I visited a robotics company that fits out pilot cells in factories and sells the same machines to university labs. They need a full-size humanoid robot that walks on two legs and has two arms, five-fingered hands and a head that can see what the hands do. It will carry totes, tend machines and sort small parts in places laid out for people, without the cell being rebuilt. They expect to sell 100 a year.

What they need:

- It stands 1,750 mm tall, weighs 75 kg with its battery, and is no wider than 650 mm with the arms hanging, so that it can pass doors and aisles.
- It carries 15 kg in each hand, close to the body. It must be able to take a tote by handles 600 mm above the floor. One loaded arm may be stretched right out, but only for a few seconds.
- The hands must pinch a small part between thumb and fingers, and also hook under a tote's rim. A loaded grip must not open if the power fails.
- It works eight hours on a charge at a mean draw of 290 W. Their chargers and test benches are all 48 V.
- It works indoors, in air of up to 40 °C beside machines.
- Someone standing behind it must be able to stop it by hand. It should then put its load down and settle low. All drive power must be gone within 5 seconds, whatever the software is doing.
- During trials it hangs from an overhead hoist, so it needs proper lifting points.
- Visitors will stand next to it. The body and upper limbs should look finished, in the company's yellow and black.

How it is driven, built and sourced is open.

---

The loads come first. With 15 kg in each hand, a 75 kg robot puts 105 kg on its legs. Height fixes the skeleton: ankle, knee and hip pitch axes 90, 510 and 885 mm above the floor, which makes the thigh 378 mm and the shin 420 mm long. With the arms hanging, the palms are 729 mm up. To reach handles at 600 mm the legs must fold by about 33° each way. The knee then sits 378 × sin 33° = 206 mm ahead of the load line, and each leg carries 515 N, so the knee needs 106 N m and must hold it without overheating.

**Rotary joints or push rods**

My first thought is one family of rotary units everywhere: a frameless motor, a strain wave gear and a crossed roller bearing. The largest that fits a limb, size 25, gives 87 N m rated and 217 peak in a 99 mm housing. That fails the crouch. On one foot, with the weight 100 mm ahead of the ankle, the ankle needs 105 × 9.81 × 0.1 = 103 N m, and it fails there too. It would also hang a heavy drum on the foot.

A roller screw inside a hollow motor suits these joints better. The 18 mm screw with 3 mm lead pushes 3,100 N rated and 8,200 N peak. Rated force takes 3,100 × 0.003 / (2 × π) = 1.5 N m of the motor's 1.8 before friction, so the screw must be at least 82 % efficient. In this crouch the knee's lever is 40.2 mm, close to its greatest of 43, so it holds 125 N m. At full fold the lever shrinks to 24.6 mm and 76 N m, so a deep crouch is a resting pose. The rod's eyes carry 19 kN, and the hinges' plain bearings 48 kN.

A single lever on the shin would keep at best cos 67.5° = 38 % of its reach at the ends of 135° of knee travel. I let the rod work through a four-bar with 90 mm links, which keeps 24.6 / 43 = 57 %. The ankle gets two smaller screws side by side in the calf. Moved together they pitch the foot, and moved oppositely they roll it. At their shortest pitch lever of 45 mm they give 2 × 1,500 × 0.045 = 135 N m.

Rotary units stay where a joint must turn widely or pass a cable: waist, hip roll and yaw, shoulder, arm yaw and forearm roll. Standing on one leg with both hands full, the hip roll unit holds about 82 kg at 121 mm and the free leg's 11.5 kg at 242 mm, or 125 N m. That is over its rating and under its peak: it can make a step, but not hold a stance. The total is 14 rotary and 14 linear actuators, with two bought servos in the neck.

**The arm**

With the forearm level, the payload sits 360 mm from the elbow: 147 N × 0.36 = 53 N m, or about 57 with the forearm. A size 20 rotary unit is rated at 36, so it loses, and a size 25 would put a 99 mm drum at the elbow. A 12 mm screw with 1.5 mm lead gives 2,700 N on a 30 mm lever in that pose, 80 N m, and lies along the upper arm where there is room.

Stretched out, the load is 703 mm from the shoulder: 103 N m, plus about 22 for the arm. The size 25 shoulder takes 217 at peak. The arm yoke's upright is 76 × 15 mm with a 7.2 mm cable slot, so it sees 125,000 / (68.8 × 15² / 6) = 48 MPa. Stiffness governs there, so gussets tie it to its ring. I put the shoulder pitch unit inside the chest. The roll axis can then sit 226 mm out, and the width is 2 × (226 + 58) = 568 mm.

**Hands that hold without current**

Motors in the finger joints would be too small for a tote. Six gear motors lie in the palm instead, each winding a 1 mm cord on a spool. Hooked under a rim, each finger needs about 1.03 N m. The pulley has twice the spool's radius, so a 1.2 N m backstop in the motor holds 2.4 N m with the power off. The cord then pulls 1.2 / 0.003 = 400 N, and it breaks at 1,000. The thumb swings 115° and has its pad on a bevel, to face the fingers.

**Materials and processes at a hundred a year**

Most load-bearing links are 7075 aluminium, milled from plate or block. Many of their inside corners have a 5.5 mm radius, so that a sturdy cutter can reach down. Actuator housings, flanges and shafts are turned. In the rotary units' motor housings the stator's and the bearing's seats are bored together, so that they agree. The torso's front and rear plates are flat, so they are laser-cut from 3 mm sheet.

Chest, back, front thigh and shin covers are moulded in PC-ABS in aluminium tools, because the powder printer I count on cannot take them whole. The tools open fore and aft, which asks for draft on the flanks and edges that lean at least 3° where the halves shut. The other covers, the palms and the fingers are printed in nylon powder and painted. The helmet is bonded from pieces that fit the printer.

**Power, cables and stopping**

A 13-cell-series pack of 2.33 kWh fills the lower chest: 2,330 / 290 = 8.0 h. Every actuator carries its own drive board, so only 48 V and a CAN pair run from joint to joint in arms, legs and waist. Behind an 8 or 10 A fuse each pole has two wires and two 5 A contacts. At rotary joints the lead passes through the hollow shaft's 10 mm tube (6.5 in the forearm). At hinges, and outside from the chest to the hips, it makes a braided loop between ties.

The stop button on the back starts a controlled crouch, and after 3 s a hardware timer drops the drives. Brakes close on the rotary units. The screws have none, so folding hips, knees, ankles and elbows come to rest on polyurethane buffers before their screws run out of stroke.

**Building it**

Each actuator is built and tested alone. The pelvis takes the hip and waist units, then the legs are pinned on. The torso floor, rear plate and battery follow, then the complete arms, the neck, the front plate, boards, cables and covers. The battery charges in place. Changing it means taking off the chest and back covers and the front plate, which I accept for a pack that should stay in for years.

**Check against the brief**

- Height: met, 1,750 mm.
- Width: met, 568 mm.
- Mass: missed. My estimate is 82 kg. The crouch then needs 113 N m at the knee, a tenth under its 125, and this must be worked out again with the larger pack. I know no cheap way to shed 7 kg: would 82 kg do, with what the changes below add?
- 15 kg a hand near the body: met on actuator torque while both feet stand. With the forearm level the elbow needs 57 of its 80 N m, and a straight wrist about 15 of 2 × 470 × 0.024 = 23. Fully bent, the wrist holds only 11, so the controller must limit its bend under load. Walking with it is to be tested, since at 82 kg each step asks about 133 N m of a hip roll unit rated at 87. First its mean torque over a stride must be worked out, and a larger unit fitted if that is too high. The strength of the whole frame is to be tested too.
- Tote at 600 mm: to be tested. The joints reach that height with the arms hanging; for a tote in front of the knees the body must also bow at the hips.
- One arm stretched out: met for seconds at the shoulder. The elbow is tight: with the arm straight its lever is 13 mm, which gives about 59 N m peak against 57, so it is to be tested. So is balance: at 82 kg the payload alone moves the centre of mass 15 × 703 / 97 = 109 mm forward, and the toes end at 145, so the body must lean back. Both arms out with full loads is not allowed, since 30 × 703 / 112 = 188 mm lies past the toes. The controller must refuse it, going by the force sensors in the wrists.
- Walking, and seeing the hands: to be tested. A depth camera looks through the face plate, and the neck nods by 30° each way.
- Pinch: to be tested. I assume 0.5 N m from 13 mm gear motors, and real ones may give half.
- Grip without power: the backstop's rating is enough; the cord's knots and the printed palm are to be tested under load.
- Eight hours at 48 V: missed by a little, and still to be tested. The pack gives 8.0 h only if it is run flat, and the robot has to crouch before that. A larger pack is needed, with that margin and the cells' ageing worked out; it costs weight and space. Such a pack is full at 54.6 V: do their 48 V chargers give that?
- 40 °C: to be tested, above all at the forearm's small drive board.
- Stop: the 3 s cut-off meets 5 s; setting the load down in that time is to be tested.
- Hoist: the two eyes carry 140 kg each; the frame below them is to be tested.
- Appearance: the body and upper arms are covered in yellow and black. The calf and wrist actuators stay in view, and the buyer must say whether the forearms look finished that way.
- 100 a year: the processes suit it.

Some hazards stay open. If the battery fails while the robot stands, only the motors' own windings slow its fall. That can crush a bystander, so a small backup supply, which the stop also cuts, must power the crouch. Its size has to be worked out. The straight knee stops metal on metal, so it needs a buffer there too, or proof by calculation that the parts stand the blow. The controller must keep the legs apart beyond about 8° of inward hip roll (4° if both legs swing in), and a hanging hand off the thigh. The magnets at the screws' turn counters may be slightly too strong and need measuring on the first unit. The boards have no guard against reversed polarity. A test lead connected backwards could set one alight, so each needs such a guard at its 48 V input.

The model that follows has none of these changes yet. All of them, the larger pack too, must be in before the robot is released.

design.py (build123d, millimetres) builds the pieces and their assembly, and ends with product, the parts list, where each made piece names the folder of its shop programs. Part 1 of 5:

FILE: design.py
import math
from collections import defaultdict
from functools import cache

from build123d import *


# ---- Screws: thread -> pitch, clearance hole, head, key. Every thread in metal goes in with threadlocker.
SCREWS = {2: (0.4, 2.4, 3.8, 1.5), 2.5: (0.45, 2.9, 4.5, 2), 3: (0.5, 3.4, 5.5, 2.5), 4: (0.7, 4.5, 7, 3), 5: (0.8, 5.5, 8.5, 4),
          6: (1, 6.6, 10, 5), 8: (1.25, 9, 13, 6), 10: (1.5, 11, 16, 8), 12: (1.75, 13.5, 18, 10)}
THIN_NUTS = {4: (7, 2), 8: (13, 4), 12: (18, 6)}  # across flats, thick
SLIP = 0.04  # a slip fit's clearance, on a diameter
BOND = 0.06  # room for adhesive on a diameter
TIGHT, SNUG = 0.02, 0.01  # interference of a bearing or dowel, and of a thin bearing
END_PLAY = 0.2  # where two faces must not both bear
LEAD_IN = 0.4
SHIM, NIP = 0.2, 0.04  # a crossed roller's ring is measured, and its shim chosen to make up what it lacks; the clamp then grips by NIP before it lands
TAKE_UP = 0.7  # under a screw nose's rim, for a pair of thrust bearings that is 0.5 under width
SEAL_W, O_RING, O_RING_GROOVE = 3, 1, (1.3, 0.75)  # the groove: wide, deep


class Rotary:
    """Sizes of a rotary actuator. z runs from the output face back to the cap."""

    def __init__(self, **sizes):
        vars(self).update(sizes)
        self.race0 = self.flange_t + 0.5
        self.race1 = self.race0 + self.race[2]
        self.face = self.race0 + 2.5
        self.hub = self.race1 - 1
        self.boss_z = self.race1 + 2
        self.spline0 = self.boss_z + self.cup
        self.spline1 = self.spline0 + self.spline_w
        self.split = self.spline1 - 2
        self.seal0 = self.spline1 + 0.7
        self.ball0 = self.seal0 + SEAL_W + 0.3
        self.ball1 = self.ball0 + self.ball[2]
        self.wall = self.ball1 - 2
        self.shaft_seal = (self.ball[0], self.ball[1] - 3)
        self.stack0 = self.wall + 1 + self.overhang
        self.stack1 = self.stack0 + self.stack
        self.brake0 = self.stack1 + 2
        self.plate = self.brake0 + self.brake_t
        self.deck = self.plate + self.ball[2] + 1
        self.board = self.deck + 4
        self.top = self.board + BOARD_T + self.room + 1.5


class Linear:
    """Sizes of a linear actuator. z runs from the fixed eye toward the rod."""

    def __init__(self, like=None, **sizes):
        vars(self).update(vars(like) if like else {}, **sizes)
        self.deck = self.neck + self.shank
        self.board = self.deck + self.room + BOARD_T
        self.nut0 = self.board + 4.5
        self.nut1 = self.nut0 + 2 + self.rollers + self.stroke
        self.stack0 = self.nut0 + 9 + self.overhang
        self.stack1 = self.stack0 + self.stack
        self.tip = self.nut1 + self.nose
        self.race1 = self.nut1 - LOCK_RING_T
        self.race0 = self.race1 - 2 * self.thrust[2]
        self.mouth, self.front = self.deck - 5.5, self.nut1 + 2
        self.rim, self.brow = self.mouth - 1.5, self.nut1 + 5
        self.bush = self.nut1 + 1
        self.lock = self.nut1 + 5.5 + self.set_screw[0] / 2
        self.thread, self.nose_thread = self.stator + 3, self.thrust[1] + 3
        self.od = self.stator + 6

    @property
    def clevis(self):
        """Half the width of the fork that takes a rod end's ball."""
        return (self.ball_w + END_PLAY) / 2


BOARD_T, LOCK_RING_T, MAGNET = 1.6, 5, (10, 2.5)
R25 = Rotary(size="25", od=99, case_pcd=92, case_m=4, case_n=6, flange_d=59, flange_t=8, out_pcd=40, out_m=6, out_depth=9.5, pilot=18, race=(50, 80, 13),
             spline_d=85, spline_w=10, spline_pcd=75, spline_m=4, spline_n=12, teeth_d=63.5, cup=20.8, boss_d=40, boss_bore=20, boss_pcd=30, boss_t=4.5, boss_n=8, boss_screw=(6, 16),
             motor_d=82, cap_pcd=75.5, stator=70, stack=18, overhang=5, gap_d=51, rotor_bore=40, ball=(17, 26, 5), tube=(12, 10), tube_seal=(12, 18), output_track=9.2, motor_track=13.4,
             brake_d=50, brake_t=11, board_d=61, board_pcd=54, board_turn=135, lead_r=27.5, room=10, window=14, sockets=(0, 180), drive="Ring drive 61", ratio=120, rated=87, peak=217, speed=175)
R20 = Rotary(size="20", od=89, case_pcd=82, case_m=3, case_n=4, flange_d=59, flange_t=7, out_pcd=52, out_m=4, out_depth=7, pilot=18, race=(40, 65, 10),
             spline_d=70, spline_w=7.5, spline_pcd=62, spline_m=3, spline_n=12, teeth_d=50.8, cup=20.3, boss_d=32, boss_bore=16, boss_pcd=24, boss_t=3.5, boss_n=8, boss_screw=(5, 14),
             motor_d=75, cap_pcd=70, stator=60, stack=10, overhang=4.5, gap_d=43, rotor_bore=33, ball=(17, 26, 5), tube=(12, 10), tube_seal=(12, 18), output_track=9.2, motor_track=13.4,
             brake_d=43, brake_t=10, board_d=61, board_pcd=54, board_turn=135, lead_r=27.5, room=10, window=14, sockets=(0, 180), drive="Ring drive 61", ratio=100, rated=36, peak=98, speed=210)
R14 = Rotary(size="14", od=64, case_pcd=58, case_m=2.5, case_n=4, flange_d=37.5, flange_t=6, out_pcd=32, out_m=3, out_depth=6, pilot=11, race=(25, 41, 8),
             spline_d=50, spline_w=6, spline_pcd=44, spline_m=2.5, spline_n=6, teeth_d=35.6, cup=17.5, boss_d=23, boss_bore=11, boss_pcd=17, boss_t=3, boss_n=6, boss_screw=(4, 12),
             motor_d=52, cap_pcd=46, stator=40, stack=8, overhang=3.6, gap_d=25.5, rotor_bore=17, ball=(12, 21, 5), tube=(8, 6.5), tube_seal=(8, 15), output_track=7.1, motor_track=10.5,
             brake_d=27, brake_t=9, board_d=35, board_pcd=29, board_turn=0, lead_r=15.2, room=8, window=13, sockets=(225, 315), drive="Small drive 35", ratio=100, rated=7, peak=19, speed=300)
LEG = Linear(size="18", kind="Thigh", screw=18, flats=16, lead=3, nut_bore=30, nut_d=38, rollers=28, stroke=90, ball=(35, 47, 7), thrust=(35, 55, 10), nose=19, nose_d=34, set_screw=(4, 6), spanner=(5, 3),
             stator=60, stack=40, overhang=4.5, gap_d=45, lead_r=25, board_d=55, board_pcd=49, board_turn=0, room=10, window=15, sockets=(237, 303), drive="Screw drive 55",
             eye_m=12, eye_d=30, eye_w=12, sphere=22, ball_w=16, pin=12, neck=21.5, shank=12, rated=3100, peak=8200)
ELBOW = Linear(size="12", kind="Elbow", screw=12, flats=10.5, lead=1.5, nut_bore=20, nut_d=28, rollers=18, stroke=65, ball=(25, 37, 7), thrust=(25, 42, 9), nose=11.5, nose_d=27, set_screw=(3, 6), spanner=(4, 3),
               stator=50, stack=30, overhang=4, gap_d=35, lead_r=19.8, board_d=45, board_pcd=39, board_turn=0, room=10, window=15, sockets=(231, 309), drive="Elbow drive 45",
               eye_m=8, eye_d=22, eye_w=8, sphere=16, ball_w=16, pin=8, neck=15.5, shank=8, rated=2700, peak=4500)
CALF = Linear(ELBOW, kind="Calf", drive="Screw drive 45", lead=3, rated=1500, peak=3900, stroke=103, nose=34.5, ball_w=12, pin=0, stud=(9, 10, 10, 13))  # stud: neck, reach, thread, its length
WRIST = Linear(size="8", kind="Wrist", screw=8, flats=7, lead=1, nut_bore=13, nut_d=17, rollers=12, stroke=44, ball=(15, 24, 5), thrust=(17, 26, 5), nose=13, nose_d=20.5, set_screw=(3, 5), spanner=(2.5, 1.5),
               stator=40, stack=8, overhang=3.6, gap_d=25.5, lead_r=15.2, board_d=35, board_pcd=29, board_turn=0, room=7, window=13, sockets=(225, 315), drive="Screw drive 35",
               eye_m=4, eye_d=18, eye_w=4, sphere=14, pin=0, stud=(5.6, 9, 4, 0), neck=12, shank=8, rated=470, peak=700)
LEAD_PITCH, LEAD_D = 3.2, 1.0  # the motors' terminal pins, soldered into their drive boards
BRAKE_PCD, DISC_FLOAT = 35, 0.08  # off each of the shaft's flats, so that the brake disc slides on them
TRACK_W = 2.4  # of an encoder ring's magnet; its chip lies over the middle
OUTPUT_DOWEL, OUTPUT_DOWEL_PCD, CASE_DOWEL = (5, 10), 50, (4, 10)  # of the size 25 units
DOWEL_POSITION = 0.015  # the zone in which each of the output's dowel holes lies, in flange and link
STUD_HEX, BALL_COLLAR = 5, 8

# ---- Skeleton, standing. The robot faces -y; its left is +x. Pairs are (y, z).
HIP_X, YAW_Y, HIP_ROLL_Z, WAIST_Z = 121, -6, 982, 1028
YOKE_REACH, YOKE_DROP, YOKE_T, RING_R = 70, 58, 10, 53  # from the crossing of two axes to the two output faces
YOKE_WEB = 2  # from that crossing to where a yoke's webs begin
HIP, KNEE, ANKLE = (-20, 885), (28, 510), (20, 90)
HIP_LEVER, HIP_EYE = (19, 861), (32, 567)
KNEE_EYE, KNEE_LEVER, KNEE_LINK = (-55, 815), (-3, 526), 90  # the knee's four-bar
CALF_EYE, HEEL, CALF_X = (56, 400), (92, 84), 30
TORSO_Z = WAIST_Z + YOKE_DROP
SHOULDER_X, SHOULDER_Z = 226, 1432
ARM_YAW_DROP = 156  # from the shoulder to the yaw unit's output face
ELBOW_EYE, ELBOW_AXIS = (36.5, -9), (-12, -187)  # from that face
ELBOW_LEVER, FOREARM_AXIS = (19, 28), (18, -92)  # from the elbow
WRIST_EYE, WRIST_EYE_X, WRIST_DROP, WRIST_LEVER, WRIST_X = (16, -17), 28, 168, 24, 24  # from the forearm unit's output face
NECK_Z, NOD_Z = 1485, 1580
PAYLOAD = 15  # kg, each arm
HIP_SHUT, KNEE_SHUT, CALF_SHUT, ELBOW_SHUT, WRIST_SHUT = 277, 211.5, 270, 152, 129  # eye to eye, drawn in

# ---- Ranges, from standing
RANGE = {"waist tilt": (-10, 10), "waist yaw": (-45, 45), "neck yaw": (-60, 60), "neck pitch": (-30, 30),
         "hip roll": (-15, 40), "hip yaw": (-30, 60), "hip pitch": (-105, 30), "knee": (0, 135), "ankle pitch": (-45, 30), "ankle roll": (-20, 20),
         "shoulder pitch": (-120, 30), "shoulder roll": (-5, 90), "arm yaw": (-90, 90), "elbow": (-135, 0), "forearm roll": (-90, 90),
         "wrist pitch": (-60, 60), "wrist yaw": (-45, 45), "finger": (0, 85), "thumb swing": (0, 115)}

POSE = defaultdict(float, {"right shoulder pitch": 6, "right shoulder roll": 3, "right arm yaw": 5, "right elbow": -132, "right forearm roll": -82,
                           "right wrist pitch": -8, "right wrist yaw": 6, "right finger": 6, "right thumb swing": 35, "right thumb": 12,
                           "left shoulder roll": 1, "left elbow": -17, "left forearm roll": 8, "left wrist pitch": -5, "left wrist yaw": -10, "left finger": 3,
                           "left thumb swing": 65, "left thumb": 42})

# ---- Hinges of hip, knee and elbow: bearing (bore, outside, depth of its seat), the screw of its sleeve, half the width between the side plates
LEG_PIVOT, ARM_PIVOT = ((17, 30, 9), 8, 41), ((15, 28, 7), 6, 39)
# Hip and knee turn on sealed spherical plain bearings GE 17, which need no setting, make no thrust and follow a plate that springs
BALL_D, BALL_W, BALL_SEAT_W = 25, 14, 10
RING_OUT = {LEG_PIVOT: (BALL_W - BALL_SEAT_W) / 2, ARM_PIVOT: 0}  # how far the inner ring stands beyond the seat: outward, and toward the link
RING_IN = {LEG_PIVOT: BALL_W - LEG_PIVOT[0][2] - RING_OUT[LEG_PIVOT], ARM_PIVOT: 0}
LIP, SPIGOT = 1.5, 3
SHIN_HALF, FORK_HALF = 15, 28
# Crosses: block (x, y, z), the thin pin along x and the thick pin along y (diameter, length)
ANKLE_CROSS, WRIST_CROSS = ((32, 28, 26), (10, 55), (16, 52)), ((16, 13, 12), (5, 26), (8, 21))
WRIST_BUSHES = {"pitch": (5, 7, 5), "yaw": (8, 10, 4)}
SOLE_T, SOLE_PLATE_T = 8, 6
KEEL_SCREWS, CAP_SCREWS = (-85, -30, 20, 65), [(s * 32, y) for y in (-110, 70) for s in (1, -1)]
BRIDGE_SCREWS = [(KNEE_EYE[0] + 23, KNEE_EYE[1]), (HIP_EYE[0] + 1, HIP_EYE[1] - 22)]
THIGH_COVER_SCREWS, THIGH_BACK_SCREWS = [(-54, 780), (-37, 690), (3, 574)], [(73, 741), (73, 773)]
SHIN_GUARD_SCREWS = [(-39, 464), (-33, 370), (5, 190)]
ARM_BLOCK_SCREWS, ARM_FRONT, ARM_REAR = [(-22, -12), (12, -22), (38, -24)], -31, ELBOW_EYE[0] + 10
ARM_SCREWS, ARM_SEAM = {-1: [(-22, -51), (-23, -120)], 1: [(32, -51), (13, -140)]}, -4
ELBOW_COVER_SCREWS = [(8, -72), (28, -72)]

# ---- Stops: the links meet at the ends of their ranges, before a screw ends its stroke
HIP_STOP, ANKLE_STOP, ELBOW_STOP = (-14.5, -35.5), (3.6, 27.5), (-11, 34)  # from the hinge; each serves both ends of the range
HIP_BUFFER, ANKLE_BUFFER, ELBOW_BUFFER, TIE_SPIGOT = (16, 25, 16), (8, 16, 20), (8, 16, 10), (12, 1.3)  # polyurethane rings: bore, outside, length
KNEE_BUFFER, KNEE_BUFFER_DROP = (25, 12, 6, 10), 54  # across, high, its stud's thread and length; it sits on the shin's back, under the knee
SHIN_TOP, KNEE_TOE = [(50, 529, 22), (-10, 541, 13)], [(15, 536), (20, 535)]  # the straight knee lands with the one on the other
ROLL_STOP = -21.5  # the floor of the keel's notch, which meets the round ends of the shin's fork

# ---- Torso frame
FRAME_Y, FRAME_T, FLOOR_X, FLOOR_T = 58, 3, 100, 26
BATTERY, BATTERY_Z = (196, 113, 255), TORSO_Z + FLOOR_T
POWER_PANEL, POWER_PANEL_AT = (22, 34, 116), (35, 1155)  # the battery's charging socket and power button: across, high, y of its face
SHOULDER_FACE = SHOULDER_X - YOKE_REACH
FRAME_SCREWS = {"floor": [(x, TORSO_Z + 16) for x in (-80, -35, 35, 80)], "deck": [(x, NECK_Z - 5) for x in (-40, 40)],
                "shoulder": [(s * (SHOULDER_FACE - 6), SHOULDER_Z + dz) for s in (1, -1) for dz in (-36, -24, 9, 21)],
                "battery": [(s * 88, z) for s in (1, -1) for z in (1135, 1335)]}
LIFT_SCREWS, FRAME_TOP = [(s * 88, NECK_Z - 5) for s in (1, -1)], NECK_Z + 6  # the rear plate holds the deck beside the lifting eyes too
CHEST_SCREWS = [(s * x, z) for s in (1, -1) for x, z in ((105, 1200), (112, 1360))]
BACK_SCREWS = [(s * x, z) for s in (1, -1) for x, z in ((68, 1128), (82, 1405))]
MAIN_BOARD, MAIN_BOARD_Z, STANDOFF, BACK_POST = (170, 100), 1235, 6, 50
MAIN_BOARD_SCREWS = [(x, y) for x in (-80, 0, 80) for y in (-45, 45)]
BRANCH_PEGS = [(-55, -45), (55, -45), (-15, -45), (-67, 45), (67, 45)]  # of the sockets of the legs, the waist and the arms
COMPUTER, COMPUTER_FOOT, COMPUTER_Z = (110, 84, 38), 3, 1345
COMPUTER_SCREWS = [(s * 60, v) for s in (1, -1) for v in (-30, 30)]
LIFTING_EYE, STOP_Z, BATTERY_LEAD, TIE_MOUNT = (122, 42), 1432, (-25, 1150), 3.6
SERVO, SERVO_AXIS, HORN, HORN_PCD = (33.5, 58.5, 44), 13.75, (26, 2.6), 22  # a 540-size smart servo
SERVO_SCREWS = [(s * 13.5, y) for s in (1, -1) for y in (8, 40)]
NECK_TOP = NECK_Z + SERVO[2] + HORN[1]
FACE_Y, FACE_T, FACE_GRIP, CAMERA, CAMERA_Z = -84, 7, 26, (72, 38, 20), 1622
FACE_SCREWS = [(s * x, z) for s in (1, -1) for x, z in ((44, 1633), (36, 1598), (32, 1584))]

# ---- Hand: from the wrist, x across, +y the palm's side, fingers toward -z
HAND_BASE, SENSOR, SENSOR_Y = -14, (36, 14), 5
PALM_TOP, KNUCKLE = HAND_BASE - 5 - SENSOR[1], (2, -128)
FINGER_X, PHALANX, FINGER_R, FINGER_W, TONGUE = (-30, -10, 10, 30), 46, 7.5, 18, 8.6
THUMB, THUMB_SPLAY, METACARPAL = (40, 8, -60), 56, 46
MOTOR, MOTOR_Y, MOTOR_Z, THUMB_MOTORS = (13, 34), 2.5, -104, (-49.5, -63)
SPOOL_R, IDLER_R, PULLEY_R = 3, 3, 6  # to the middle of the cord
CORD, CORD_HOLE, CORD_SLOT = 1, 1.4, 2.4
SHEAVE_W, SHEAVE_PIN, SHEAVE_PIN_R, SHEAVE_KNOT = 2.2, (2, 8), 3.5, (2.6, 3.7)  # the knot's pocket: across, from the middle
TENSIONER, TENSIONER_AT, FERRULE = (0.5, 3.2, 10), (-4.7, -18), (3, 3)  # the extensor's spring: wire, outside, fitted length, and its seat
SPRING_GRIP = 0.05  # of its end coils, in the seat and on the ferrule
# A winch, from its motor's face: z along the shaft, y toward the palm's side
SHAFT_D, SHAFT_FLAT, SHAFT_OUT = 3, 1, 6
DRUM_Z, DRUM_W, SPOOL_D, SPOOL_W, WINCH_BUSH, KNOT_Z = 6, 3.4, 9, 5, (5, 7, 3), 6.9
SPOOL_ENDS = [DRUM_Z + s * (SPOOL_W / 2 + 0.1 + WINCH_BUSH[2]) for s in (-1, 1)]
IDLER_Y, IDLER_D, IDLER_W = 8.4, 7.4, 2.8
MOTOR_SCREWS, MOTOR_SCREW_Y = (-3, -9), 10
SWING_Z, BEND_Z = (z - THUMB[2] for z in THUMB_MOTORS)  # where the cords enter the thumb's hub
THUMB_HUB, THUMB_HUB_R, SWING_KNOT, GUIDE_PIN, CLEAT_Z = (-8, 13), 7, 30, (9, -5), -13  # the knot lies so many degrees back, and keeps the cord wrapped at full swing
ANCHOR = (3, FINGER_R + 3)  # where the crossed cords are knotted, across and behind a knuckle
HAND_SCREWS, HAND_SCREW_Y = [(s * 20, -107.5) for s in (1, -1)] + [(0, -36.5)], 9.5
BOARD_KEY = (8, -39)  # a peg on the thumb's side takes only this hand's board
PALM_SCREWS = [(s * 22, SENSOR_Y + v) for s in (1, -1) for v in (-4.5, 6.5)]
SENSOR_SCREWS = [(s * 11.5, SENSOR_Y + v) for s in (1, -1) for v in (-8, 8)]


# ======== Features that many pieces share
UP, DOWN = (Align.CENTER, Align.CENTER, Align.MIN), (Align.CENTER, Align.CENTER, Align.MAX)
X, Y, Z = Vector(1, 0, 0), Vector(0, 1, 0), Vector(0, 0, 1)


def on(point, normal):
    """A place on a face, with z pointing out of it."""
    return Plane(point, z_dir=normal).location


def polar(radius, angle, z=0):
    return Vector(radius * math.cos(math.radians(angle)), radius * math.sin(math.radians(angle)), z)


def circle_of(pcd, count, z, normal=Z, start=0, frame=Location()):
    return [frame * on(polar(pcd / 2, start + 360 * k / count, z), normal) for k in range(count)]


def rounded_loop(corners):
    """A closed wire through corners (point, radius)."""
    spans = []
    for (before, _), (here, radius), (after, _) in zip([corners[-1], *corners], corners, [*corners[1:], corners[0]]):
        back, ahead = (before - here).normalized(), (after - here).normalized()
        half = math.radians(back.get_angle(ahead)) / 2
        reach = radius / math.tan(half)
        spans.append((here + back * reach, here + (back + ahead).normalized() * (radius / math.sin(half) - radius), here + ahead * reach) if radius else (here,))
    edges = []
    for span, following in zip(spans, spans[1:] + spans[:1]):
        if len(span) > 1:
            edges.append(Edge.make_three_point_arc(*span))
        if (span[-1] - following[0]).length > 1e-5:
            edges.append(Edge.make_line(span[-1], following[0]))
    return Wire(edges)


def rounded_wire(corners):
    """A flat outline through corners (u, v) or (u, v, radius)."""
    return rounded_loop([(Vector(u, v), radius[0] if radius else 0) for u, v, *radius in corners])


def outline(corners):
    return Face(rounded_wire(corners))


def both_sides(half):
    """A symmetric outline's corners from those of its right half."""
    return [*half, *((-u, *rest) for u, *rest in reversed(half) if u)]


def oblong(u0, u1, v0, v1, radius=0):
    return [(u0, v0, radius), (u1, v0, radius), (u1, v1, radius), (u0, v1, radius)]


def prism(corners, axis, start, end, mode=Mode.ADD):
    """Extrudes an outline along x (corners y, z), y (corners x, z) or z (corners x, y)."""
    plane, way = {"x": (Plane.YZ, X), "y": (Plane.XZ, Y), "z": (Plane.XY, Z)}[axis]
    return extrude(Pos(way * start) * (plane * outline(corners)), abs(end - start), dir=way * (1 if end > start else -1), mode=mode)


def cut(corners, axis, start, end):
    prism(corners, axis, start, end, Mode.SUBTRACT)


def post(places, d, height):
    with Locations(*places):
        Cylinder(d / 2, height, align=UP)


def bore(places, d, depth):
    with Locations(*places):
        Cylinder(d / 2, depth, align=DOWN, mode=Mode.SUBTRACT)


def tapped(places, m, depth):
    """Blind threads, drilled two pitches deeper."""
    pitch = SCREWS[m][0]
    bore(places, m - pitch, depth + 2 * pitch)
    bore(places, m, depth)


def reamed(places, d, depth):
    """Blind holes for dowels, drilled a little deeper."""
    bore(places, round(d) - 0.2, depth + 1)
    bore(places, d, depth)


def screw_holes(seats, m, grip, sunk=0):
    """Clearance holes under the seats of screw heads, with counterbores above them."""
    bore(seats, SCREWS[m][1], grip)
    if sunk:
        bore([seat * Pos(0, 0, sunk) for seat in seats], SCREWS[m][2] + 0.7, sunk)


def turned(outside, inside=(), lead_in=LEAD_IN, mode=Mode.ADD):
    """Revolves steps about z. Each side reads z, diameter, z, diameter ... z; convex corners get their lead-in."""
    side = lambda steps: [(d / 2, z) for k in range(1, len(steps), 2) for d, z in ((steps[k], steps[k - 1]), (steps[k], steps[k + 1]))]
    corners = [Vector(p) for p in side(outside) + side(inside or (outside[0], 0, outside[-1]))[::-1]]
    points = []
    for a, b, c in zip([corners[-1], *corners], corners, [*corners[1:], corners[0]]):
        if lead_in and b.X and (b - a).cross(c - b).Z > 0 and min((a - b).length, (c - b).length) > 3 * lead_in:
            points += [b + (a - b).normalized() * lead_in, b + (c - b).normalized() * lead_in]
        else:
            points.append(b)
    revolve(Plane.XZ * outline([(p.X, p.Y) for p in points]), Axis.Z, mode=mode)


def ring(bore_d, d, z0, z1, lead_in=0, mode=Mode.ADD):
    turned((z0, d, z1), (z0, bore_d, z1), lead_in, mode)


# ======== Standard parts
def make_cap_screw(m, length):
    with BuildPart() as screw:
        turned((-length, m, 0, SCREWS[m][2], m), lead_in=0)
        with BuildSketch(Plane.XY.offset(m)):
            RegularPolygon(SCREWS[m][3] / 2, 6, major_radius=False)
        extrude(amount=-0.55 * m, mode=Mode.SUBTRACT)
    return screw.part


def make_set_screw(m, length):
    with BuildPart() as screw:
        turned((-length, m, 0), lead_in=m / 10)
        with BuildSketch():
            RegularPolygon(m / 4, 6, major_radius=False)
        extrude(amount=-2, mode=Mode.SUBTRACT)
    return screw.part


def make_tapping_screw(d, length):
    with BuildPart() as screw:
        turned((-length, d, 0, 1.9 * d, 0.8 * d))
        for u, v in ((0.5 * d, 0.1 * d), (0.1 * d, 0.5 * d)):
            cut(oblong(-u, u, -v, v), "z", 0.4 * d, d)
    return screw.part


def make_dowel(d, length):
    with BuildPart() as dowel:
        turned((0, d, length), lead_in=d / 12)
    return dowel.part


def make_grooved_pin(d, length, grooved=4):
    """The ridges beside its three grooves grip at the end that goes in last."""
    with BuildPart() as pin:
        turned((0, d, length - grooved, d + 0.06, length), lead_in=d / 12)
        bore(circle_of(d, 3, length), d / 8, grooved)
    return pin.part


def make_e_clip(groove, d, t):
    with BuildPart() as clip:
        ring(groove, d, 0, t)
        cut([(0, -0.42 * groove), (d, -0.6 * groove), (d, 0.6 * groove), (0, 0.42 * groove)], "z", 0, t)
    return clip.part


def make_inner_ring(bore_d, d, width, share=0.32):
    with BuildPart() as race:
        ring(bore_d, bore_d + share * (d - bore_d), 0, width)
    return race.part


def make_pivot_ball():
    (bore_d, _, depth), _, _ = LEG_PIVOT
    with BuildPart() as ball:
        ring(bore_d, BALL_D + 1, -RING_IN[LEG_PIVOT], depth + RING_OUT[LEG_PIVOT])
        with Locations(Pos(0, 0, depth - BALL_SEAT_W / 2)):
            Sphere(BALL_D / 2, mode=Mode.INTERSECT)
    return ball.part


def make_pivot_race():
    (_, d, depth), _, _ = LEG_PIVOT
    with BuildPart() as race:
        turned((depth - BALL_SEAT_W, d, depth), lead_in=0.3)
        with Locations(Pos(0, 0, depth - BALL_SEAT_W / 2)):
            Sphere(BALL_D / 2 + 0.03, mode=Mode.SUBTRACT)
    return race.part


def make_outer_ring(bore_d, d, width, share=0.32):
    with BuildPart() as race:
        ring(bore_d + share * (d - bore_d) + 0.06, d, 0, width, 0.3)
    return race.part


def make_shim(bore_d, d):
    with BuildPart() as shim:
        ring(bore_d, d, 0, SHIM)
    return shim.part


def make_lip_seal(shaft, d):
    """Its open side, on z = 0, faces the grease"""
    r, rim = shaft / 2, d / 2 + TIGHT
    with BuildPart() as seal:
        revolve(Plane.XZ * outline([(rim, 0), (rim, SEAL_W), (r + 0.6, SEAL_W), (r - 0.1, 1.1), (r - 0.1, 0.7), (r + 0.6, 0.5), (r + 1.2, SEAL_W - 1), (rim - 1, SEAL_W - 1), (rim - 1, 0)]), Axis.Z)
    return seal.part


def make_o_ring(u):
    with BuildPart() as o_ring:
        Torus((u.spline_d + 0.5 + O_RING) / 2, O_RING / 2)
    return o_ring.part


def make_buffer_ring(bore_d, d, length):
    with BuildPart() as buffer:
        ring(bore_d, d, 0, length, LEAD_IN)
    return buffer.part


def make_stud_buffer(d, height, m, stud):
    with BuildPart() as buffer:
        turned((-stud, m, 0, d, height))
    return buffer.part


def make_motor_ring(u):
    """The magnet lies on the rim of a steel cup, whose wall screens it from the output's ring."""
    d, rim = u.ball[0], 2 * u.motor_track
    with BuildPart() as cup:
        turned((0, d + 4, 1.3, rim + TRACK_W, 3.2), (0, d + SLIP, 1.8, rim - TRACK_W, 3.2), 0)
    return cup.part


def make_output_ring(u):
    with BuildPart() as magnet:
        ring(u.tube[0] + SLIP, 2 * u.output_track + TRACK_W, 0, 1.1)
    return magnet.part


def make_encoder_magnet():
    with BuildPart() as magnet:
        Cylinder(MAGNET[0] / 2, MAGNET[1], align=UP)
    return magnet.part


def make_edge_bush(u):
    """Rounds the cable tube's mouth, where the lead turns in"""
    d, hole = u.tube
    with BuildPart() as bush:
        turned((-4, hole + 0.04, 0, d, BOARD_T), (-4, hole - 1.2, BOARD_T), 0)
        fillet(bush.edges().group_by(Axis.Z)[-1].sort_by(SortBy.RADIUS)[0], 1.2)
    return bush.part


def make_thin_nut(m):
    across, t = THIN_NUTS[m]
    with BuildPart() as nut:
        with BuildSketch():
            RegularPolygon(across / 2, 6, major_radius=False)
            Circle(m / 2, mode=Mode.SUBTRACT)
        extrude(amount=t)
    return nut.part


# ======== Frameless motors and drive boards
def lead_spots(u):
    """Where the three phase pins stand."""
    return [polar(u.lead_r, 90 + k * math.degrees(LEAD_PITCH / u.lead_r)) for k in (-1, 0, 1)]


def brake_spots(u):
    return [polar(19 if u.board_d > 40 else 12.4, 90 + k * (5 if u.board_d > 40 else 36)) for k in (-1, 1)]


def pigtail_spots(u):
    """Where the lead through the hollow shaft is soldered: two rows of two, and on the large board a second pair for the supply."""
    r, pitch, second = (19, 2.8, [(1, 3), (1, -3)]) if u.board_d > 40 else (14, 1.8, [])
    return [polar(r + a * pitch / 2, 270) + X * b * pitch / 2 for a, b in [(1, 1), (1, -1), (-1, 1), (-1, -1), *second]]


def peg_r(u):
    """Where the locating peg of a Micro-Fit socket stands."""
    return u.board_pcd / 2 - 4.2


def board_relief(u, z0, z1):
    """The small board has parts on both sides, and lies on two lands."""
    if u.board_d < 40:
        cut(oblong(2.5 - u.board_pcd / 2, u.board_pcd / 2 - 2.5, -u.od, u.od), "z", z0, z1)


def socket_windows(u, z0, z1):
    for angle in u.sockets:
        window = prism(oblong(-u.window / 2, u.window / 2, z0, z1, 1.4), "x", u.board_d / 2 - 3, u.od, Mode.PRIVATE)
        add(Rot(Z=angle) * window, mode=Mode.SUBTRACT)


def make_stator(u):
    """The stack stands on z = 0; the pins point to the drive board."""
    pins = (u.board - u.stack0 if isinstance(u, Rotary) else u.stack1 - u.board) + BOARD_T + 1
    with BuildPart() as stator:
        turned((-u.overhang, u.stator - 3.6, 0, u.stator, u.stack, u.stator - 3.6, u.stack + u.overhang),
               (-u.overhang, u.gap_d + 2.6, 0, u.gap_d, u.stack, u.gap_d + 2.6, u.stack + u.overhang), 0)
        post([Pos(spot + Z * u.stack) for spot in lead_spots(u)], LEAD_D, pins - u.stack)
    return stator.part


def make_rotor(u, bore_d):
    with BuildPart() as rotor:
        ring(bore_d, u.gap_d - 1.2, -1, u.stack + 1)
    return rotor.part


def make_drive_board(u):
    with BuildPart() as board:
        Cylinder(u.board_d / 2, BOARD_T, align=UP)
        bore(circle_of(u.board_pcd, 2, BOARD_T, start=u.board_turn), 2.2, BOARD_T)
        bore([Pos(spot + Z * BOARD_T) for spot in lead_spots(u)], LEAD_D + 0.2, BOARD_T)
        if u.board_d > 40:  # the elbow's small outlet has no peg
            bore([Pos(polar(peg_r(u), angle, BOARD_T)) for angle in (u.sockets[1:] if u is ELBOW else u.sockets)], 3, BOARD_T)
        if isinstance(u, Rotary):
            Hole(u.tube[0] / 2 + 0.5)
            bore([Pos(spot + Z * BOARD_T) for spot in brake_spots(u)], 0.8, BOARD_T)
    return board.part


# ======== Rotary actuator
def case_seats(u, z, normal=Z, frame=Location()):
    """The screws between motor and gear housing, outside the O-ring."""
    return circle_of(max(u.case_pcd, u.spline_d + 7.5), u.case_n, z, normal, 180 / u.case_n, frame)


def boss_screws(u, z, frame=Location()):
    """The bolt circle of a standard cup flexspline of this size."""
    return circle_of(u.boss_pcd, u.boss_n, z, start=7.5, frame=frame)


def output_dowels(normal, frame=Location()):
    """They clock the link on the output, and carry the torque that friction doesn't."""
    return circle_of(OUTPUT_DOWEL_PCD, 2, 0, normal, 60, frame)


def case_dowels(normal, frame=Location()):
    return circle_of(R25.case_pcd, 2, R25.face, normal, 30, frame)


def make_gear_housing(u):
    with BuildPart() as housing:
        turned((u.face, u.od, u.split),
               (u.face, u.race[1] - TIGHT, u.race1 + SHIM, u.race[1] - 4, u.race1 + 2.5, u.spline_d + SLIP, u.split - O_RING_GROOVE[1], u.spline_d + 2 * O_RING_GROOVE[0], u.split))
        tapped(circle_of(u.case_pcd, 6, u.face, -Z), u.case_m, 2 * u.case_m + 2)
        tapped(case_seats(u, u.split), u.case_m, 2 * u.case_m + 1)
        if u is R25:
            reamed(case_dowels(-Z), CASE_DOWEL[0] - TIGHT, CASE_DOWEL[1] / 2)
        if u is R20:  # the arm's yaw unit hangs by its rear flange
            tapped(circle_of(u.case_pcd, 6, u.split), u.case_m, 2 * u.case_m + 2)
    return housing.part


def make_output_flange(u):
    with BuildPart() as flange:
        turned((-2, u.pilot - SLIP, 0, u.flange_d, u.flange_t, u.race[0] + 3, u.race0, u.race[0] + TIGHT, u.hub - NIP, u.boss_bore - SLIP, u.boss_z + 2),
               (-2, u.tube[1], u.race0, u.tube[0] + BOND, u.boss_z + 2))
        (tapped if u.out_pcd < u.race[0] else bore)(circle_of(u.out_pcd, 6, 0, -Z, 30), u.out_m, u.out_depth)
        m, length = u.boss_screw
        tapped(boss_screws(u, u.hub), m, length - (u.boss_z + u.boss_t - u.hub) + 0.5)
        if u is R25:
            reamed(output_dowels(-Z), OUTPUT_DOWEL[0] - TIGHT, OUTPUT_DOWEL[1] / 2)
    return flange.part


def make_race_clamp(u):
    """The flexspline's screws draw it against the shim on the output bearing's inner ring"""
    with BuildPart() as clamp:
        turned((u.hub, u.race[0] - 0.1, u.race1 + SHIM, u.race[0] + 5, u.boss_z), (u.hub, u.boss_bore, u.boss_z), 0 if u is R14 else LEAD_IN / 2)
        screw_holes(boss_screws(u, u.boss_z), u.boss_screw[0], u.boss_z - u.hub)
    return clamp.part


def make_cable_tube(u):
    """Turns with the output: it guards the cable from the rotor and carries the output encoder's ring"""
    with BuildPart() as tube:
        ring(u.tube[1], u.tube[0], u.race0, u.board)
    return tube.part


def coil_room(u):
    """The groove round the front bearing's boss, for the stator's end turns: bore, diameter, from, to."""
    return u.ball[1] + (5 if u is R14 else 8), u.stator - 2, u.wall, u.ball1


def make_motor_housing(u):
    """A lip seal in its wall keeps the gear's grease from motor and brake"""
    with BuildPart() as housing:
        turned((u.split, u.od, u.split + 5, u.motor_d, u.plate),
               (u.split, u.spline_d + SLIP, u.spline1, u.teeth_d + 1, u.seal0, u.shaft_seal[1], u.ball0, u.ball[1] - SNUG, u.ball1, u.stator - 2, u.stack0, u.stator + BOND, u.plate))
        ring(*coil_room(u), mode=Mode.SUBTRACT)
        screw_holes(case_seats(u, u.split + 5), u.case_m, 5)
        if u is R20:
            screw_holes(circle_of(u.case_pcd, 6, u.split + 5), u.case_m, 5)
        tapped(circle_of(u.spline_pcd, u.spline_n, u.spline1, -Z), u.spline_m, 2 * u.spline_m)
        tapped(circle_of(u.cap_pcd, 4, u.plate, start=45), 2.5, 6.5)
    return housing.part


def flats(d, z0, z1, mode, play=0):
    """Two driving flats on a shaft of d, or the lands in its hub."""
    for s in (1, -1):
        prism(oblong(s * (d / 2 - 0.7 + play), s * (d / 2 + 0.3), -4.2, 4.2), "z", z0, z1, mode)


def make_rotor_shaft(u):
    """Flats drive the wave generator and the brake disc"""
    d = u.ball[0]
    with BuildPart() as shaft:
        turned((u.spline0, d + SNUG, u.ball1, d + 2.5, u.ball1 + 0.6, u.rotor_bore + 3, u.stack0 - 1, u.rotor_bore - BOND, u.stack1 + 1, d + 2.5, u.plate - END_PLAY, d + SNUG, u.deck + 0.3),
               (u.spline0, u.tube[0] + 1, u.deck + 0.3))
        flats(d, u.spline0, u.spline1 - 0.3, Mode.SUBTRACT, -SLIP)
        flats(d + 2.5, u.brake0, u.plate, Mode.SUBTRACT, -DISC_FLOAT)
    return shaft.part


def make_rear_plate(u):
    """Carries the rear bearing, the brake and the drive board."""
    with BuildPart() as plate:
        turned((u.plate - 2, u.stator, u.plate, u.motor_d, u.plate + 2.5, u.board_d + 0.9, u.board),
               (u.plate - 2, u.brake_d + BOND, u.plate, u.ball[1] - SNUG, u.deck - 1, u.ball[1] - 2, u.deck, u.board_pcd - 4, u.board))
        screw_holes(circle_of(u.cap_pcd, 4, u.plate + 2.5, start=45), 2.5, 2.5)
        tapped(circle_of(u.board_pcd, 2, u.board, start=u.board_turn), 2, 5)
        bore([Pos(spot + Z * u.board) for spot in lead_spots(u) + brake_spots(u)], 2.2, u.board - u.plate + 2)
        board_relief(u, u.deck, u.board)
        if u.brake_d > BRAKE_PCD:
            screw_holes(circle_of(BRAKE_PCD, 2, u.plate + 3), 2.5, 3, 4)
    return plate.part


def make_rotary_cap(u):
    with BuildPart() as cap:
        turned((u.plate + 2.5, u.motor_d, u.plate + 5, u.board_d + 4, u.top), (u.plate + 2.5, u.board_d + 1, u.top - 1.5, 0, u.top))
        screw_holes(circle_of(u.cap_pcd, 4, u.plate + 5, start=45), 2.5, 2.5)
        socket_windows(u, u.board + 0.8, u.top - 1.5)
    return cap.part


def make_circular_spline(u):
    with BuildPart() as spline:
        ring(u.teeth_d + 0.1, u.spline_d, 0, u.spline_w, 0.5)
        screw_holes(circle_of(u.spline_pcd, u.spline_n, u.spline_w), u.spline_m, u.spline_w)
    return spline.part


def make_flexspline(u):
    with BuildPart() as cup:
        turned((0, u.boss_d, 0.4, u.teeth_d - 0.4, u.cup + u.spline_w), (0, u.boss_bore, 1.2, u.teeth_d - 2, u.cup + u.spline_w), 0)
        ring(u.boss_bore, u.boss_d, 0, u.boss_t)
        screw_holes(boss_screws(u, u.boss_t), u.boss_screw[0], u.boss_t)
    return cup.part


def make_wave_generator(u):
    """It is bonded tight on the shaft, and its hub holds the seal that runs on the cable tube."""
    with BuildPart() as plug:
        ring(u.tube_seal[1], u.tube_seal[1] + 3, -SEAL_W - 0.5, 0)
        ring(u.ball[0] + SLIP, u.teeth_d - 2.2, 0, u.spline_w - 0.3)
        ring(0.77 * u.teeth_d, 0.87 * u.teeth_d, 0, 2, mode=Mode.SUBTRACT)
        flats(u.ball[0], 0, u.spline_w - 0.3, Mode.ADD, 0.02)
    return plug.part


def make_brake_body(u):
    hub = u.ball[0] + 3.5
    with BuildPart() as brake:
        turned((0, u.brake_d, u.brake_t), (0, hub, 1.2, u.brake_d - 4, 3.2, hub, u.brake_t), 0)
        post([Pos(spot + Z * u.brake_t) for spot in brake_spots(u)], 0.6, u.board - u.plate + BOARD_T + 1)
        if u.brake_d > BRAKE_PCD:
            bore(circle_of(BRAKE_PCD, 2, u.brake_t), 2.5, 6)
    return brake.part


def make_brake_disc(u):
    with BuildPart() as disc:
        ring(u.ball[0] + 2.5 + SLIP, u.brake_d - 5, 1.3, 3.1)
        flats(u.ball[0] + 2.5, 1.3, 3.1, Mode.ADD, 0.02)
    return disc.part


# ======== Linear actuator: an inverted planetary roller screw inside a frameless motor
def lock_seat(u, z):
    """Where the set screw's tip stands in the guide bush."""
    return on((u.screw / 2 + 1, 0, z), X)


def carrier_seats(u):
    """Where two set screws pass the housing's wall into the bearing carrier."""
    return [on((s * u.od / 2, 0, u.board + 10), X * s) for s in (1, -1)]


def make_screw_housing(u):
    """The plug windows and the set screws that clock the drive board are in this one piece, so the eye cap may stop at any angle.
    A pin spanner holds it by two blind holes while cap and nose are tightened: to 100 N m at the thigh, 45 at calf and elbow, 6 at the wrist."""
    coils, (_, seat, _) = u.stack1 + u.overhang + 1, u.thrust
    if u is WRIST:  # slim in front of the motor, so that the pair can close up
        can, room = (coils + 2,), (coils, seat)
    elif u is LEG:  # a step, where the two pass each other in a deep crouch
        can, room = (u.nut1 - 20, u.od - 2.5, u.nut1 - 4), ()
    else:
        can, room = (u.nut1 - 14, u.od - 2, u.nut1 - 10, u.od, u.nut1 - 4), ()
    with BuildPart() as housing:
        turned((u.mouth, u.od, *can, seat + 6, u.front),
               (u.mouth, u.thread, u.mouth + 6, u.thread - 1.1, u.mouth + 7.6, u.stator + BOND, u.stack1, u.stator - 2, *room, u.race0 - 3, seat - 4, u.race0, seat + SNUG,
                u.front - 7.6, u.nose_thread - 1.1, u.front - 6, u.nose_thread, u.front))
        bore(carrier_seats(u), 3, 5)
        bore(flank_seats([(0, u.race0 + 1)], (seat + 6 if u is WRIST else u.od) / 2), *u.spanner)
        socket_windows(u, u.deck, u.board - 0.8)
    return housing.part


def make_screw_nose(u):
    """Clamps the outer rings of the thrust bearings on the housing's shoulder, and holds the guide bush. Its face takes a pin spanner."""
    seat = u.thrust[1]
    with BuildPart() as nose:
        turned((u.race1, seat - SLIP, u.front - 5.4, u.nose_thread, u.front - 1.6, u.nose_thread - 1.6, u.front + TAKE_UP, seat + 6, u.brow, u.nose_d, u.tip),
               (u.race1, seat - 4, u.bush, 0, u.tip))
        bore(circle_of((u.nose_d + seat + 6) / 2, 4, u.brow, start=45), *u.spanner)
        bore([Pos(0, 0, u.tip)], u.screw + 6, u.nose)
        bore([lock_seat(u, u.lock) * Pos(0, 0, 8)], u.set_screw[0], 8)
    return nose.part


def collar_d(u):
    """Of the faces that clamp the thrust bearings' inner rings."""
    return u.thrust[0] + round((u.thrust[1] - u.thrust[0]) / 2) / 2


def make_lock_ring(u):
    d = (u.thrust[0] + u.thrust[1]) // 2
    with BuildPart() as lock:
        turned((0, collar_d(u), 0.5, d, LOCK_RING_T), (0, u.thrust[0], LOCK_RING_T), 0)
        with Locations(*circle_of(d, 4, LOCK_RING_T)):
            Box(2, 2, LOCK_RING_T - 0.5, align=DOWN, mode=Mode.SUBTRACT)
    return lock.part


def make_bearing_carrier(u):
    """Carries the drive board and the tail bearing, which is pressed in so that it cannot creep in the warm aluminium; a sleeve through the middle presses its inner ring on the nut.
    The carrier floats by 0.15 each way on two set screws, which keep it from turning"""
    with BuildPart() as carrier:
        turned((u.board, u.board_d + 1, u.board + 6.5, u.stator, u.nut0 + 8),
               (u.board, u.board_pcd - 4, u.board + 2.5, u.ball[1] - 4, u.nut0, u.ball[1] - TIGHT, u.nut0 + 8))
        tapped(circle_of(u.board_pcd, 2, u.board, -Z), 2, 3)
        for d, depth in ((1.6, 14), (2.8, 1)):  # for the motor's pins and their pads
            bore([on(spot + Z * u.board, -Z) for spot in lead_spots(u)], d, depth)
        bore(carrier_seats(u), 3.3, 5)
        board_relief(u, u.board, u.board + 2.5)
    return carrier.part


def make_eye_cap(u):
    """A screwed plug, tightened on the housing's end face with a pin spanner. A boss spreads the rod end's thrust."""
    with BuildPart() as cap:
        turned((u.neck, 2 * u.eye_m + 6, u.rim, u.od, u.mouth, u.thread - 1.6, u.mouth + 1.8, u.thread, u.deck))
        bore([Pos(0, 0, u.deck)], u.eye_m, u.shank)
        bore(circle_of(u.od - 13, 4, u.rim, -Z), *u.spanner)
    return cap.part


def rod_section(u, play=0):
    return oblong(-u.flats / 2 - play, u.flats / 2 + play, -u.screw / 2 - play, u.screw / 2 + play, 0.4 * u.flats + play)


def make_guide_bush(u):
    """Guides the rod and keeps it from turning; a set screw pins it in the nose"""
    with BuildPart() as bush:
        turned((0, u.screw + 6.07, u.tip - 2 - u.bush))
        cut(rod_section(u, 0.06), "z", 0, u.nose)
        bore([lock_seat(u, u.lock - u.bush) * Pos(0, 0, 3)], u.set_screw[0] + 0.1, 3)
    return bush.part


def make_wiper(u):
    with BuildPart() as wiper:
        Cylinder(u.screw / 2 + 3, 2, align=UP)
        cut(rod_section(u, -0.4), "z", 0, 2)
    return wiper.part


def make_roller_nut(u):
    """Its rear end has a seat for the encoder's magnet."""
    length, journal, (d, _, width) = u.nut1 - u.nut0, u.race0 - u.nut0, u.ball
    with BuildPart() as nut:
        turned((-1, MAGNET[0] + 2, 0, d + SNUG, width, u.nut_d, journal - 3, collar_d(u), journal, u.thrust[0] + SNUG, length - LOCK_RING_T - 1, u.thrust[0], length),
               (-1, 0, 2, u.nut_bore, length), 0)
        bore([Location()], MAGNET[0] + BOND, 1)
    return nut.part


def make_roller_rod(u, shut):
    """The screw with its cage of rollers. shut: from eye to eye, fully drawn in."""
    length = shut - u.neck - u.nut0 - 2
    with BuildPart() as rod:
        Cylinder(u.nut_bore / 2 - 0.05, u.rollers, align=UP)
        prism(rod_section(u), "z", u.rollers, length)
        bore([Pos(0, 0, length)], u.eye_m, u.shank + 2)
    return rod.part


def make_rod_end(u):
    with BuildPart() as eye:
        post([on(-X * u.eye_w / 2, X)], u.eye_d, u.eye_w)
        turned((0, u.eye_m, u.neck + u.shank))
        Sphere(u.sphere / 2 + 0.03, rotation=(0, 90, 0), mode=Mode.SUBTRACT)
    return eye.part


def make_rod_end_ball(u):
    """Bored for a pin; where it must tilt far it has long necks or a threaded stud, along x."""
    with BuildPart() as ball:
        Sphere(u.sphere / 2, rotation=(0, 90, 0))
        if u.pin:
            Box(u.eye_w + 4, u.sphere, u.sphere, mode=Mode.INTERSECT)
            post([on(-X * u.ball_w / 2, X)], u.pin + 2.5, u.ball_w)
            bore([on(X * u.sphere, X)], u.pin, 2 * u.sphere)
        elif u is WRIST:
            neck, reach, m, _ = u.stud
            post([on(-X * BALL_COLLAR, X)], neck, BALL_COLLAR + reach)
            post([on(X * reach, X)], 2 * m, STUD_HEX)
            bore([on(-X * BALL_COLLAR, -X)], m + 0.1, 30)
        else:
            neck, reach, m, length = u.stud
            Box(u.ball_w, u.sphere, u.sphere, mode=Mode.INTERSECT)
            post([on((0, 0, 0), X)], neck, reach)
            with BuildSketch(Plane.YZ.offset(reach)):
                RegularPolygon(0.65 * m + 0.5, 6, major_radius=False)
            extrude(amount=STUD_HEX)
            post([on(X * (reach + STUD_HEX), X)], m, length)
    return ball.part


# ======== Faces that take a rotary unit
def mount_seats(u, frame):
    return circle_of(u.case_pcd, 6, u.case_m + 1.2, -Z, frame=frame)


def unit_seat(u, frame):
    """A ring that centres the unit by its bearing and clamps the outer race."""
    bore([frame * Pos(0, 0, u.face)], u.race[1] - (8 if u is R25 else 2.5), u.face)
    bore([frame * Pos(0, 0, u.face)], u.race[1] + SLIP, u.face - u.race0 - NIP)
    screw_holes(mount_seats(u, frame), u.case_m, u.face - u.case_m - 1.2, u.case_m + 0.2)
    if u is R25:
        bore(case_dowels(Z, frame), CASE_DOWEL[0] + TIGHT, u.face)


def output_seats(u, frame, grip):
    return circle_of(u.out_pcd, 6, -grip, -Z, 30, frame)


def output_seat(u, frame, grip, sunk=0):
    """A pilot bore, which the cable passes too, and a bolt circle."""
    bore([frame], u.pilot, grip + sunk)
    screw_holes(output_seats(u, frame, grip), u.out_m, grip, sunk)
    if u is R25:
        reamed(output_dowels(Z, frame), OUTPUT_DOWEL[0] + TIGHT, OUTPUT_DOWEL[1] / 2 + 0.5)


def side_seats(points, x):
    """Places at (y, z) on a face that looks along x, away from the middle."""
    return [on((x, y, z), X if x > 0 else -X) for y, z in points]


def flank_seats(points, half):
    return side_seats(points, half) + side_seats(points, -half)


def face_seats(points, y, normal):
    return [on((x, y, z), normal) for x, z in points]


def swung(point, angle):
    """A point (y, z), turned about x."""
    return tuple(Vector(point).rotate(Axis.Z, angle))[:2]


def from_(origin, corners):
    return [(u - origin[0], v - origin[1], *radius) for u, v, *radius in corners]


# ======== Pelvis and yokes
PELVIS_UNITS = {name: Plane((x, 0, z - HIP_ROLL_Z), X if name == "waist" else Z, Y).location
                for name, x, z in (("left", HIP_X, HIP_ROLL_Z), ("right", -HIP_X, HIP_ROLL_Z), ("waist", 0, WAIST_Z))}
YOKE_ROOT = Plane((0, YOKE_REACH, 0), Z, Y).location
YOKE_UNIT = Pos(0, 0, -YOKE_DROP) * Rot(Z=90)
IMU_SCREWS = [(s * 17, -40) for s in (1, -1)]


def make_pelvis():
    hump = WAIST_Z - HIP_ROLL_Z + RING_R
    with BuildPart() as pelvis:
        prism(both_sides([(48, -76, 20), (66, -RING_R, 12), (HIP_X + RING_R, -RING_R, RING_R), (HIP_X + RING_R, RING_R, RING_R), (60, RING_R, 12), (44, hump, 40)]), "y", 1, R25.face)
        for frame in PELVIS_UNITS.values():
            unit_seat(R25, frame)
        bore(face_seats(IMU_SCREWS, R25.face, Y), 3, YOKE_T)
    return pelvis.part

def make_yoke():
    """Sits on one rotary unit's output and carries the next across it, at the hips and the waist. Its upright wraps that unit, and runs out in a web to each side."""
    low, back = 1 - YOKE_DROP, YOKE_REACH - YOKE_T
    with BuildPart() as yoke:
        prism([(-RING_R, low), (YOKE_REACH, low), (YOKE_REACH, 32), (YOKE_WEB, 32), (YOKE_WEB, low + YOKE_T), (-RING_R, low + YOKE_T)], "x", -RING_R, RING_R)
        prism(both_sides([(RING_R, -RING_R, RING_R), (RING_R, 42, 20), (32, YOKE_REACH)]), "z", low, 32, Mode.INTERSECT)
        prism(both_sides([(RING_R, low), (RING_R, low + YOKE_T), (32, -8, 20), (32, 32, 32)]), "y", -RING_R, YOKE_REACH, Mode.INTERSECT)
        bore([Pos(0, 0, 32)], R25.od + 2, 32 - low - YOKE_T)
        cut(both_sides([(26, -26, 26), (26, 6), (40, 6), (40, 40)]), "y", 0, back)  # room for the bolts and the cable
        unit_seat(R25, YOKE_UNIT)
        output_seat(R25, YOKE_ROOT, 5, 5)
    return yoke.part


def make_shoulder_yoke():
    """It swings in the cowl's slot, which leaves room for a fillet but not for webs"""
    low, back = 1 - YOKE_DROP, YOKE_REACH - YOKE_T
    with BuildPart() as yoke:
        prism([(-RING_R, low), (YOKE_REACH, low), (YOKE_REACH, 32), (back, 32), (back, low + YOKE_T, 5.5), (-RING_R, low + YOKE_T)], "x", -RING_R, RING_R)
        prism(both_sides([(RING_R, -RING_R, RING_R), (RING_R, 18, 40), (32, back - 4, 12), (32, YOKE_REACH)]), "z", low, 32, Mode.INTERSECT)
        prism(both_sides([(RING_R, low), (RING_R, low + YOKE_T), (40, low + YOKE_T), (40, low + 2 * YOKE_T), (32, low + 2 * YOKE_T), (32, 32, 32)]), "y", -RING_R, YOKE_REACH, Mode.INTERSECT)
        unit_seat(R25, YOKE_UNIT)
        output_seat(R25, YOKE_ROOT, 5, 5)
    return yoke.part


# ======== Legs
def sleeve_seats(pivot, point=(0, 0)):
    (d, _, _), m, half = pivot
    for seat in flank_seats([point], half - RING_IN[pivot]):
        bore([seat], d, SPIGOT + 0.2)
        bore([seat], m, 20)


def bearing_seat(pivot, point, side):
    (_, d, width), _, half = pivot
    inside = on((side * half, *point), -X * side)
    bore([inside], d - TIGHT, width)
    bore([inside], d - 4, width + LIP)


FORK_ROOT = Pos(0, YAW_Y - HIP[0], HIP_ROLL_Z - YOKE_DROP - HIP[1])


def make_hip_fork():
    (_, ay, top), half = FORK_ROOT.position, LEG_PIVOT[2]
    ly, lz = from_(HIP, [HIP_LEVER])[0]
    with BuildPart() as fork:
        prism([(-18, top), (-18, -15, 18), (ly + 13, lz - 20, 13), (ly + 13, 0, 20), (ay + 30, top)], "x", 1 - half, half - 1)
        cut(oblong(-24, 24, -60, top - 9, 5.5), "y", -20, ly - 9.5)
        cut(oblong(-LEG.clevis, LEG.clevis, -60, top - 9, 5.5), "y", -20, 70)
        for s in (1, -1):
            cut(oblong(s * 12, s * 60, lz + 14, top - 9, 5.5), "y", ly - 4, 70)
            cut([(-30, 17), (17, 17, 17), (17, -60), (-30, -60)], "x", s * (half - RING_IN[LEG_PIVOT]), s * half)
        sleeve_seats(LEG_PIVOT)
        bore(side_seats([(ly, lz)], half), LEG.pin - TIGHT, 2 * half)
        output_seat(R25, FORK_ROOT, 5, 6)
    return fork.part


def make_pivot_sleeve(pivot):
    """A stub axle: its screw clamps the bearing's inner ring against the link between the plates"""
    (d, _, width), m, _ = pivot
    end, head = -SPIGOT - RING_IN[pivot], width + RING_OUT[pivot]
    with BuildPart() as sleeve:
        turned((end, d - 0.02, head, d + 5, head + 2), (end, SCREWS[m][1], width + 2 - m, SCREWS[m][2] + 0.6, head + 2))
    return sleeve.part


def make_thigh_plate(side):
    inner = side * LEG_PIVOT[2]
    outer = inner + side * (LEG_PIVOT[0][2] + LIP)
    with BuildPart() as plate:
        prism(from_(HIP, [(6, 911, 26), (-46, 911, 26), (-46, 850, 20), (-71, 822, 15), (-46, 690, 40), (-10, 600, 40), (2, 545, 40), (2, 484, 26), (54, 484, 26), (54, 620, 40), (42, 733, 8),
                          (80, 733, 7), (80, 781, 7), (22, 785, 8), (6, 825, 60)]), "x", inner, outer)
        for window in ([(-38, 785, 8), (-29, 715, 8), (18, 715, 8), (2, 785, 8)], [(-22, 700, 8), (12, 600, 8), (30, 600, 8), (32, 700, 8)], oblong(26, 66, 741, 774, 8)):
            cut(from_(HIP, window), "x", inner, outer)
        for point in from_(HIP, [HIP, KNEE]):
            bearing_seat(LEG_PIVOT, point, side)
        bore([on((inner, *eye), -X * side) for eye in from_(HIP, [KNEE_EYE, HIP_EYE])], LEG.pin, 4.2)
        bore([on((inner, *HIP_STOP), -X * side)], TIE_SPIGOT[0], TIE_SPIGOT[1] + END_PLAY)
        screw_holes(side_seats([HIP_STOP, *from_(HIP, BRIDGE_SCREWS)], inner + side * 4), 6, 4, 7)
        bore(side_seats(from_(HIP, THIGH_COVER_SCREWS + THIGH_BACK_SCREWS), outer), 3, 11)
    return plate.part


def make_hip_tie():
    """Ties the thigh plates just under the hip's bearings, and carries the two buffers that the fork's cheeks meet."""
    (d, _, width), half = HIP_BUFFER, LEG_PIVOT[2]
    spigot, end = TIE_SPIGOT[0] - SLIP, half + TIE_SPIGOT[1]
    with BuildPart() as tie_bar:
        turned((-end, spigot, -half, d, width - half, d + 5, half - width, d, half, spigot, end), (-end, 6, 16 - end, 5, end - 16, 6, end))
    return tie_bar.part


def bridge(eye, screw, profile):
    """Spaces the thigh plates and holds an actuator's pin close to its eye"""
    half = LEG_PIVOT[2]
    prism(profile, "x", -half, half)
    bore(side_seats([(0, 0)], half), LEG.pin, 2 * half)
    tapped(flank_seats(from_(eye, [screw]), half), 6, 14)


def make_upper_bridge():
    with BuildPart() as block:
        bridge(KNEE_EYE, BRIDGE_SCREWS[0], oblong(-12, 31, -12, 12, 10))
        cut(oblong(-20, 17, -20, 20), "x", -LEG.clevis, LEG.clevis)
    return block.part
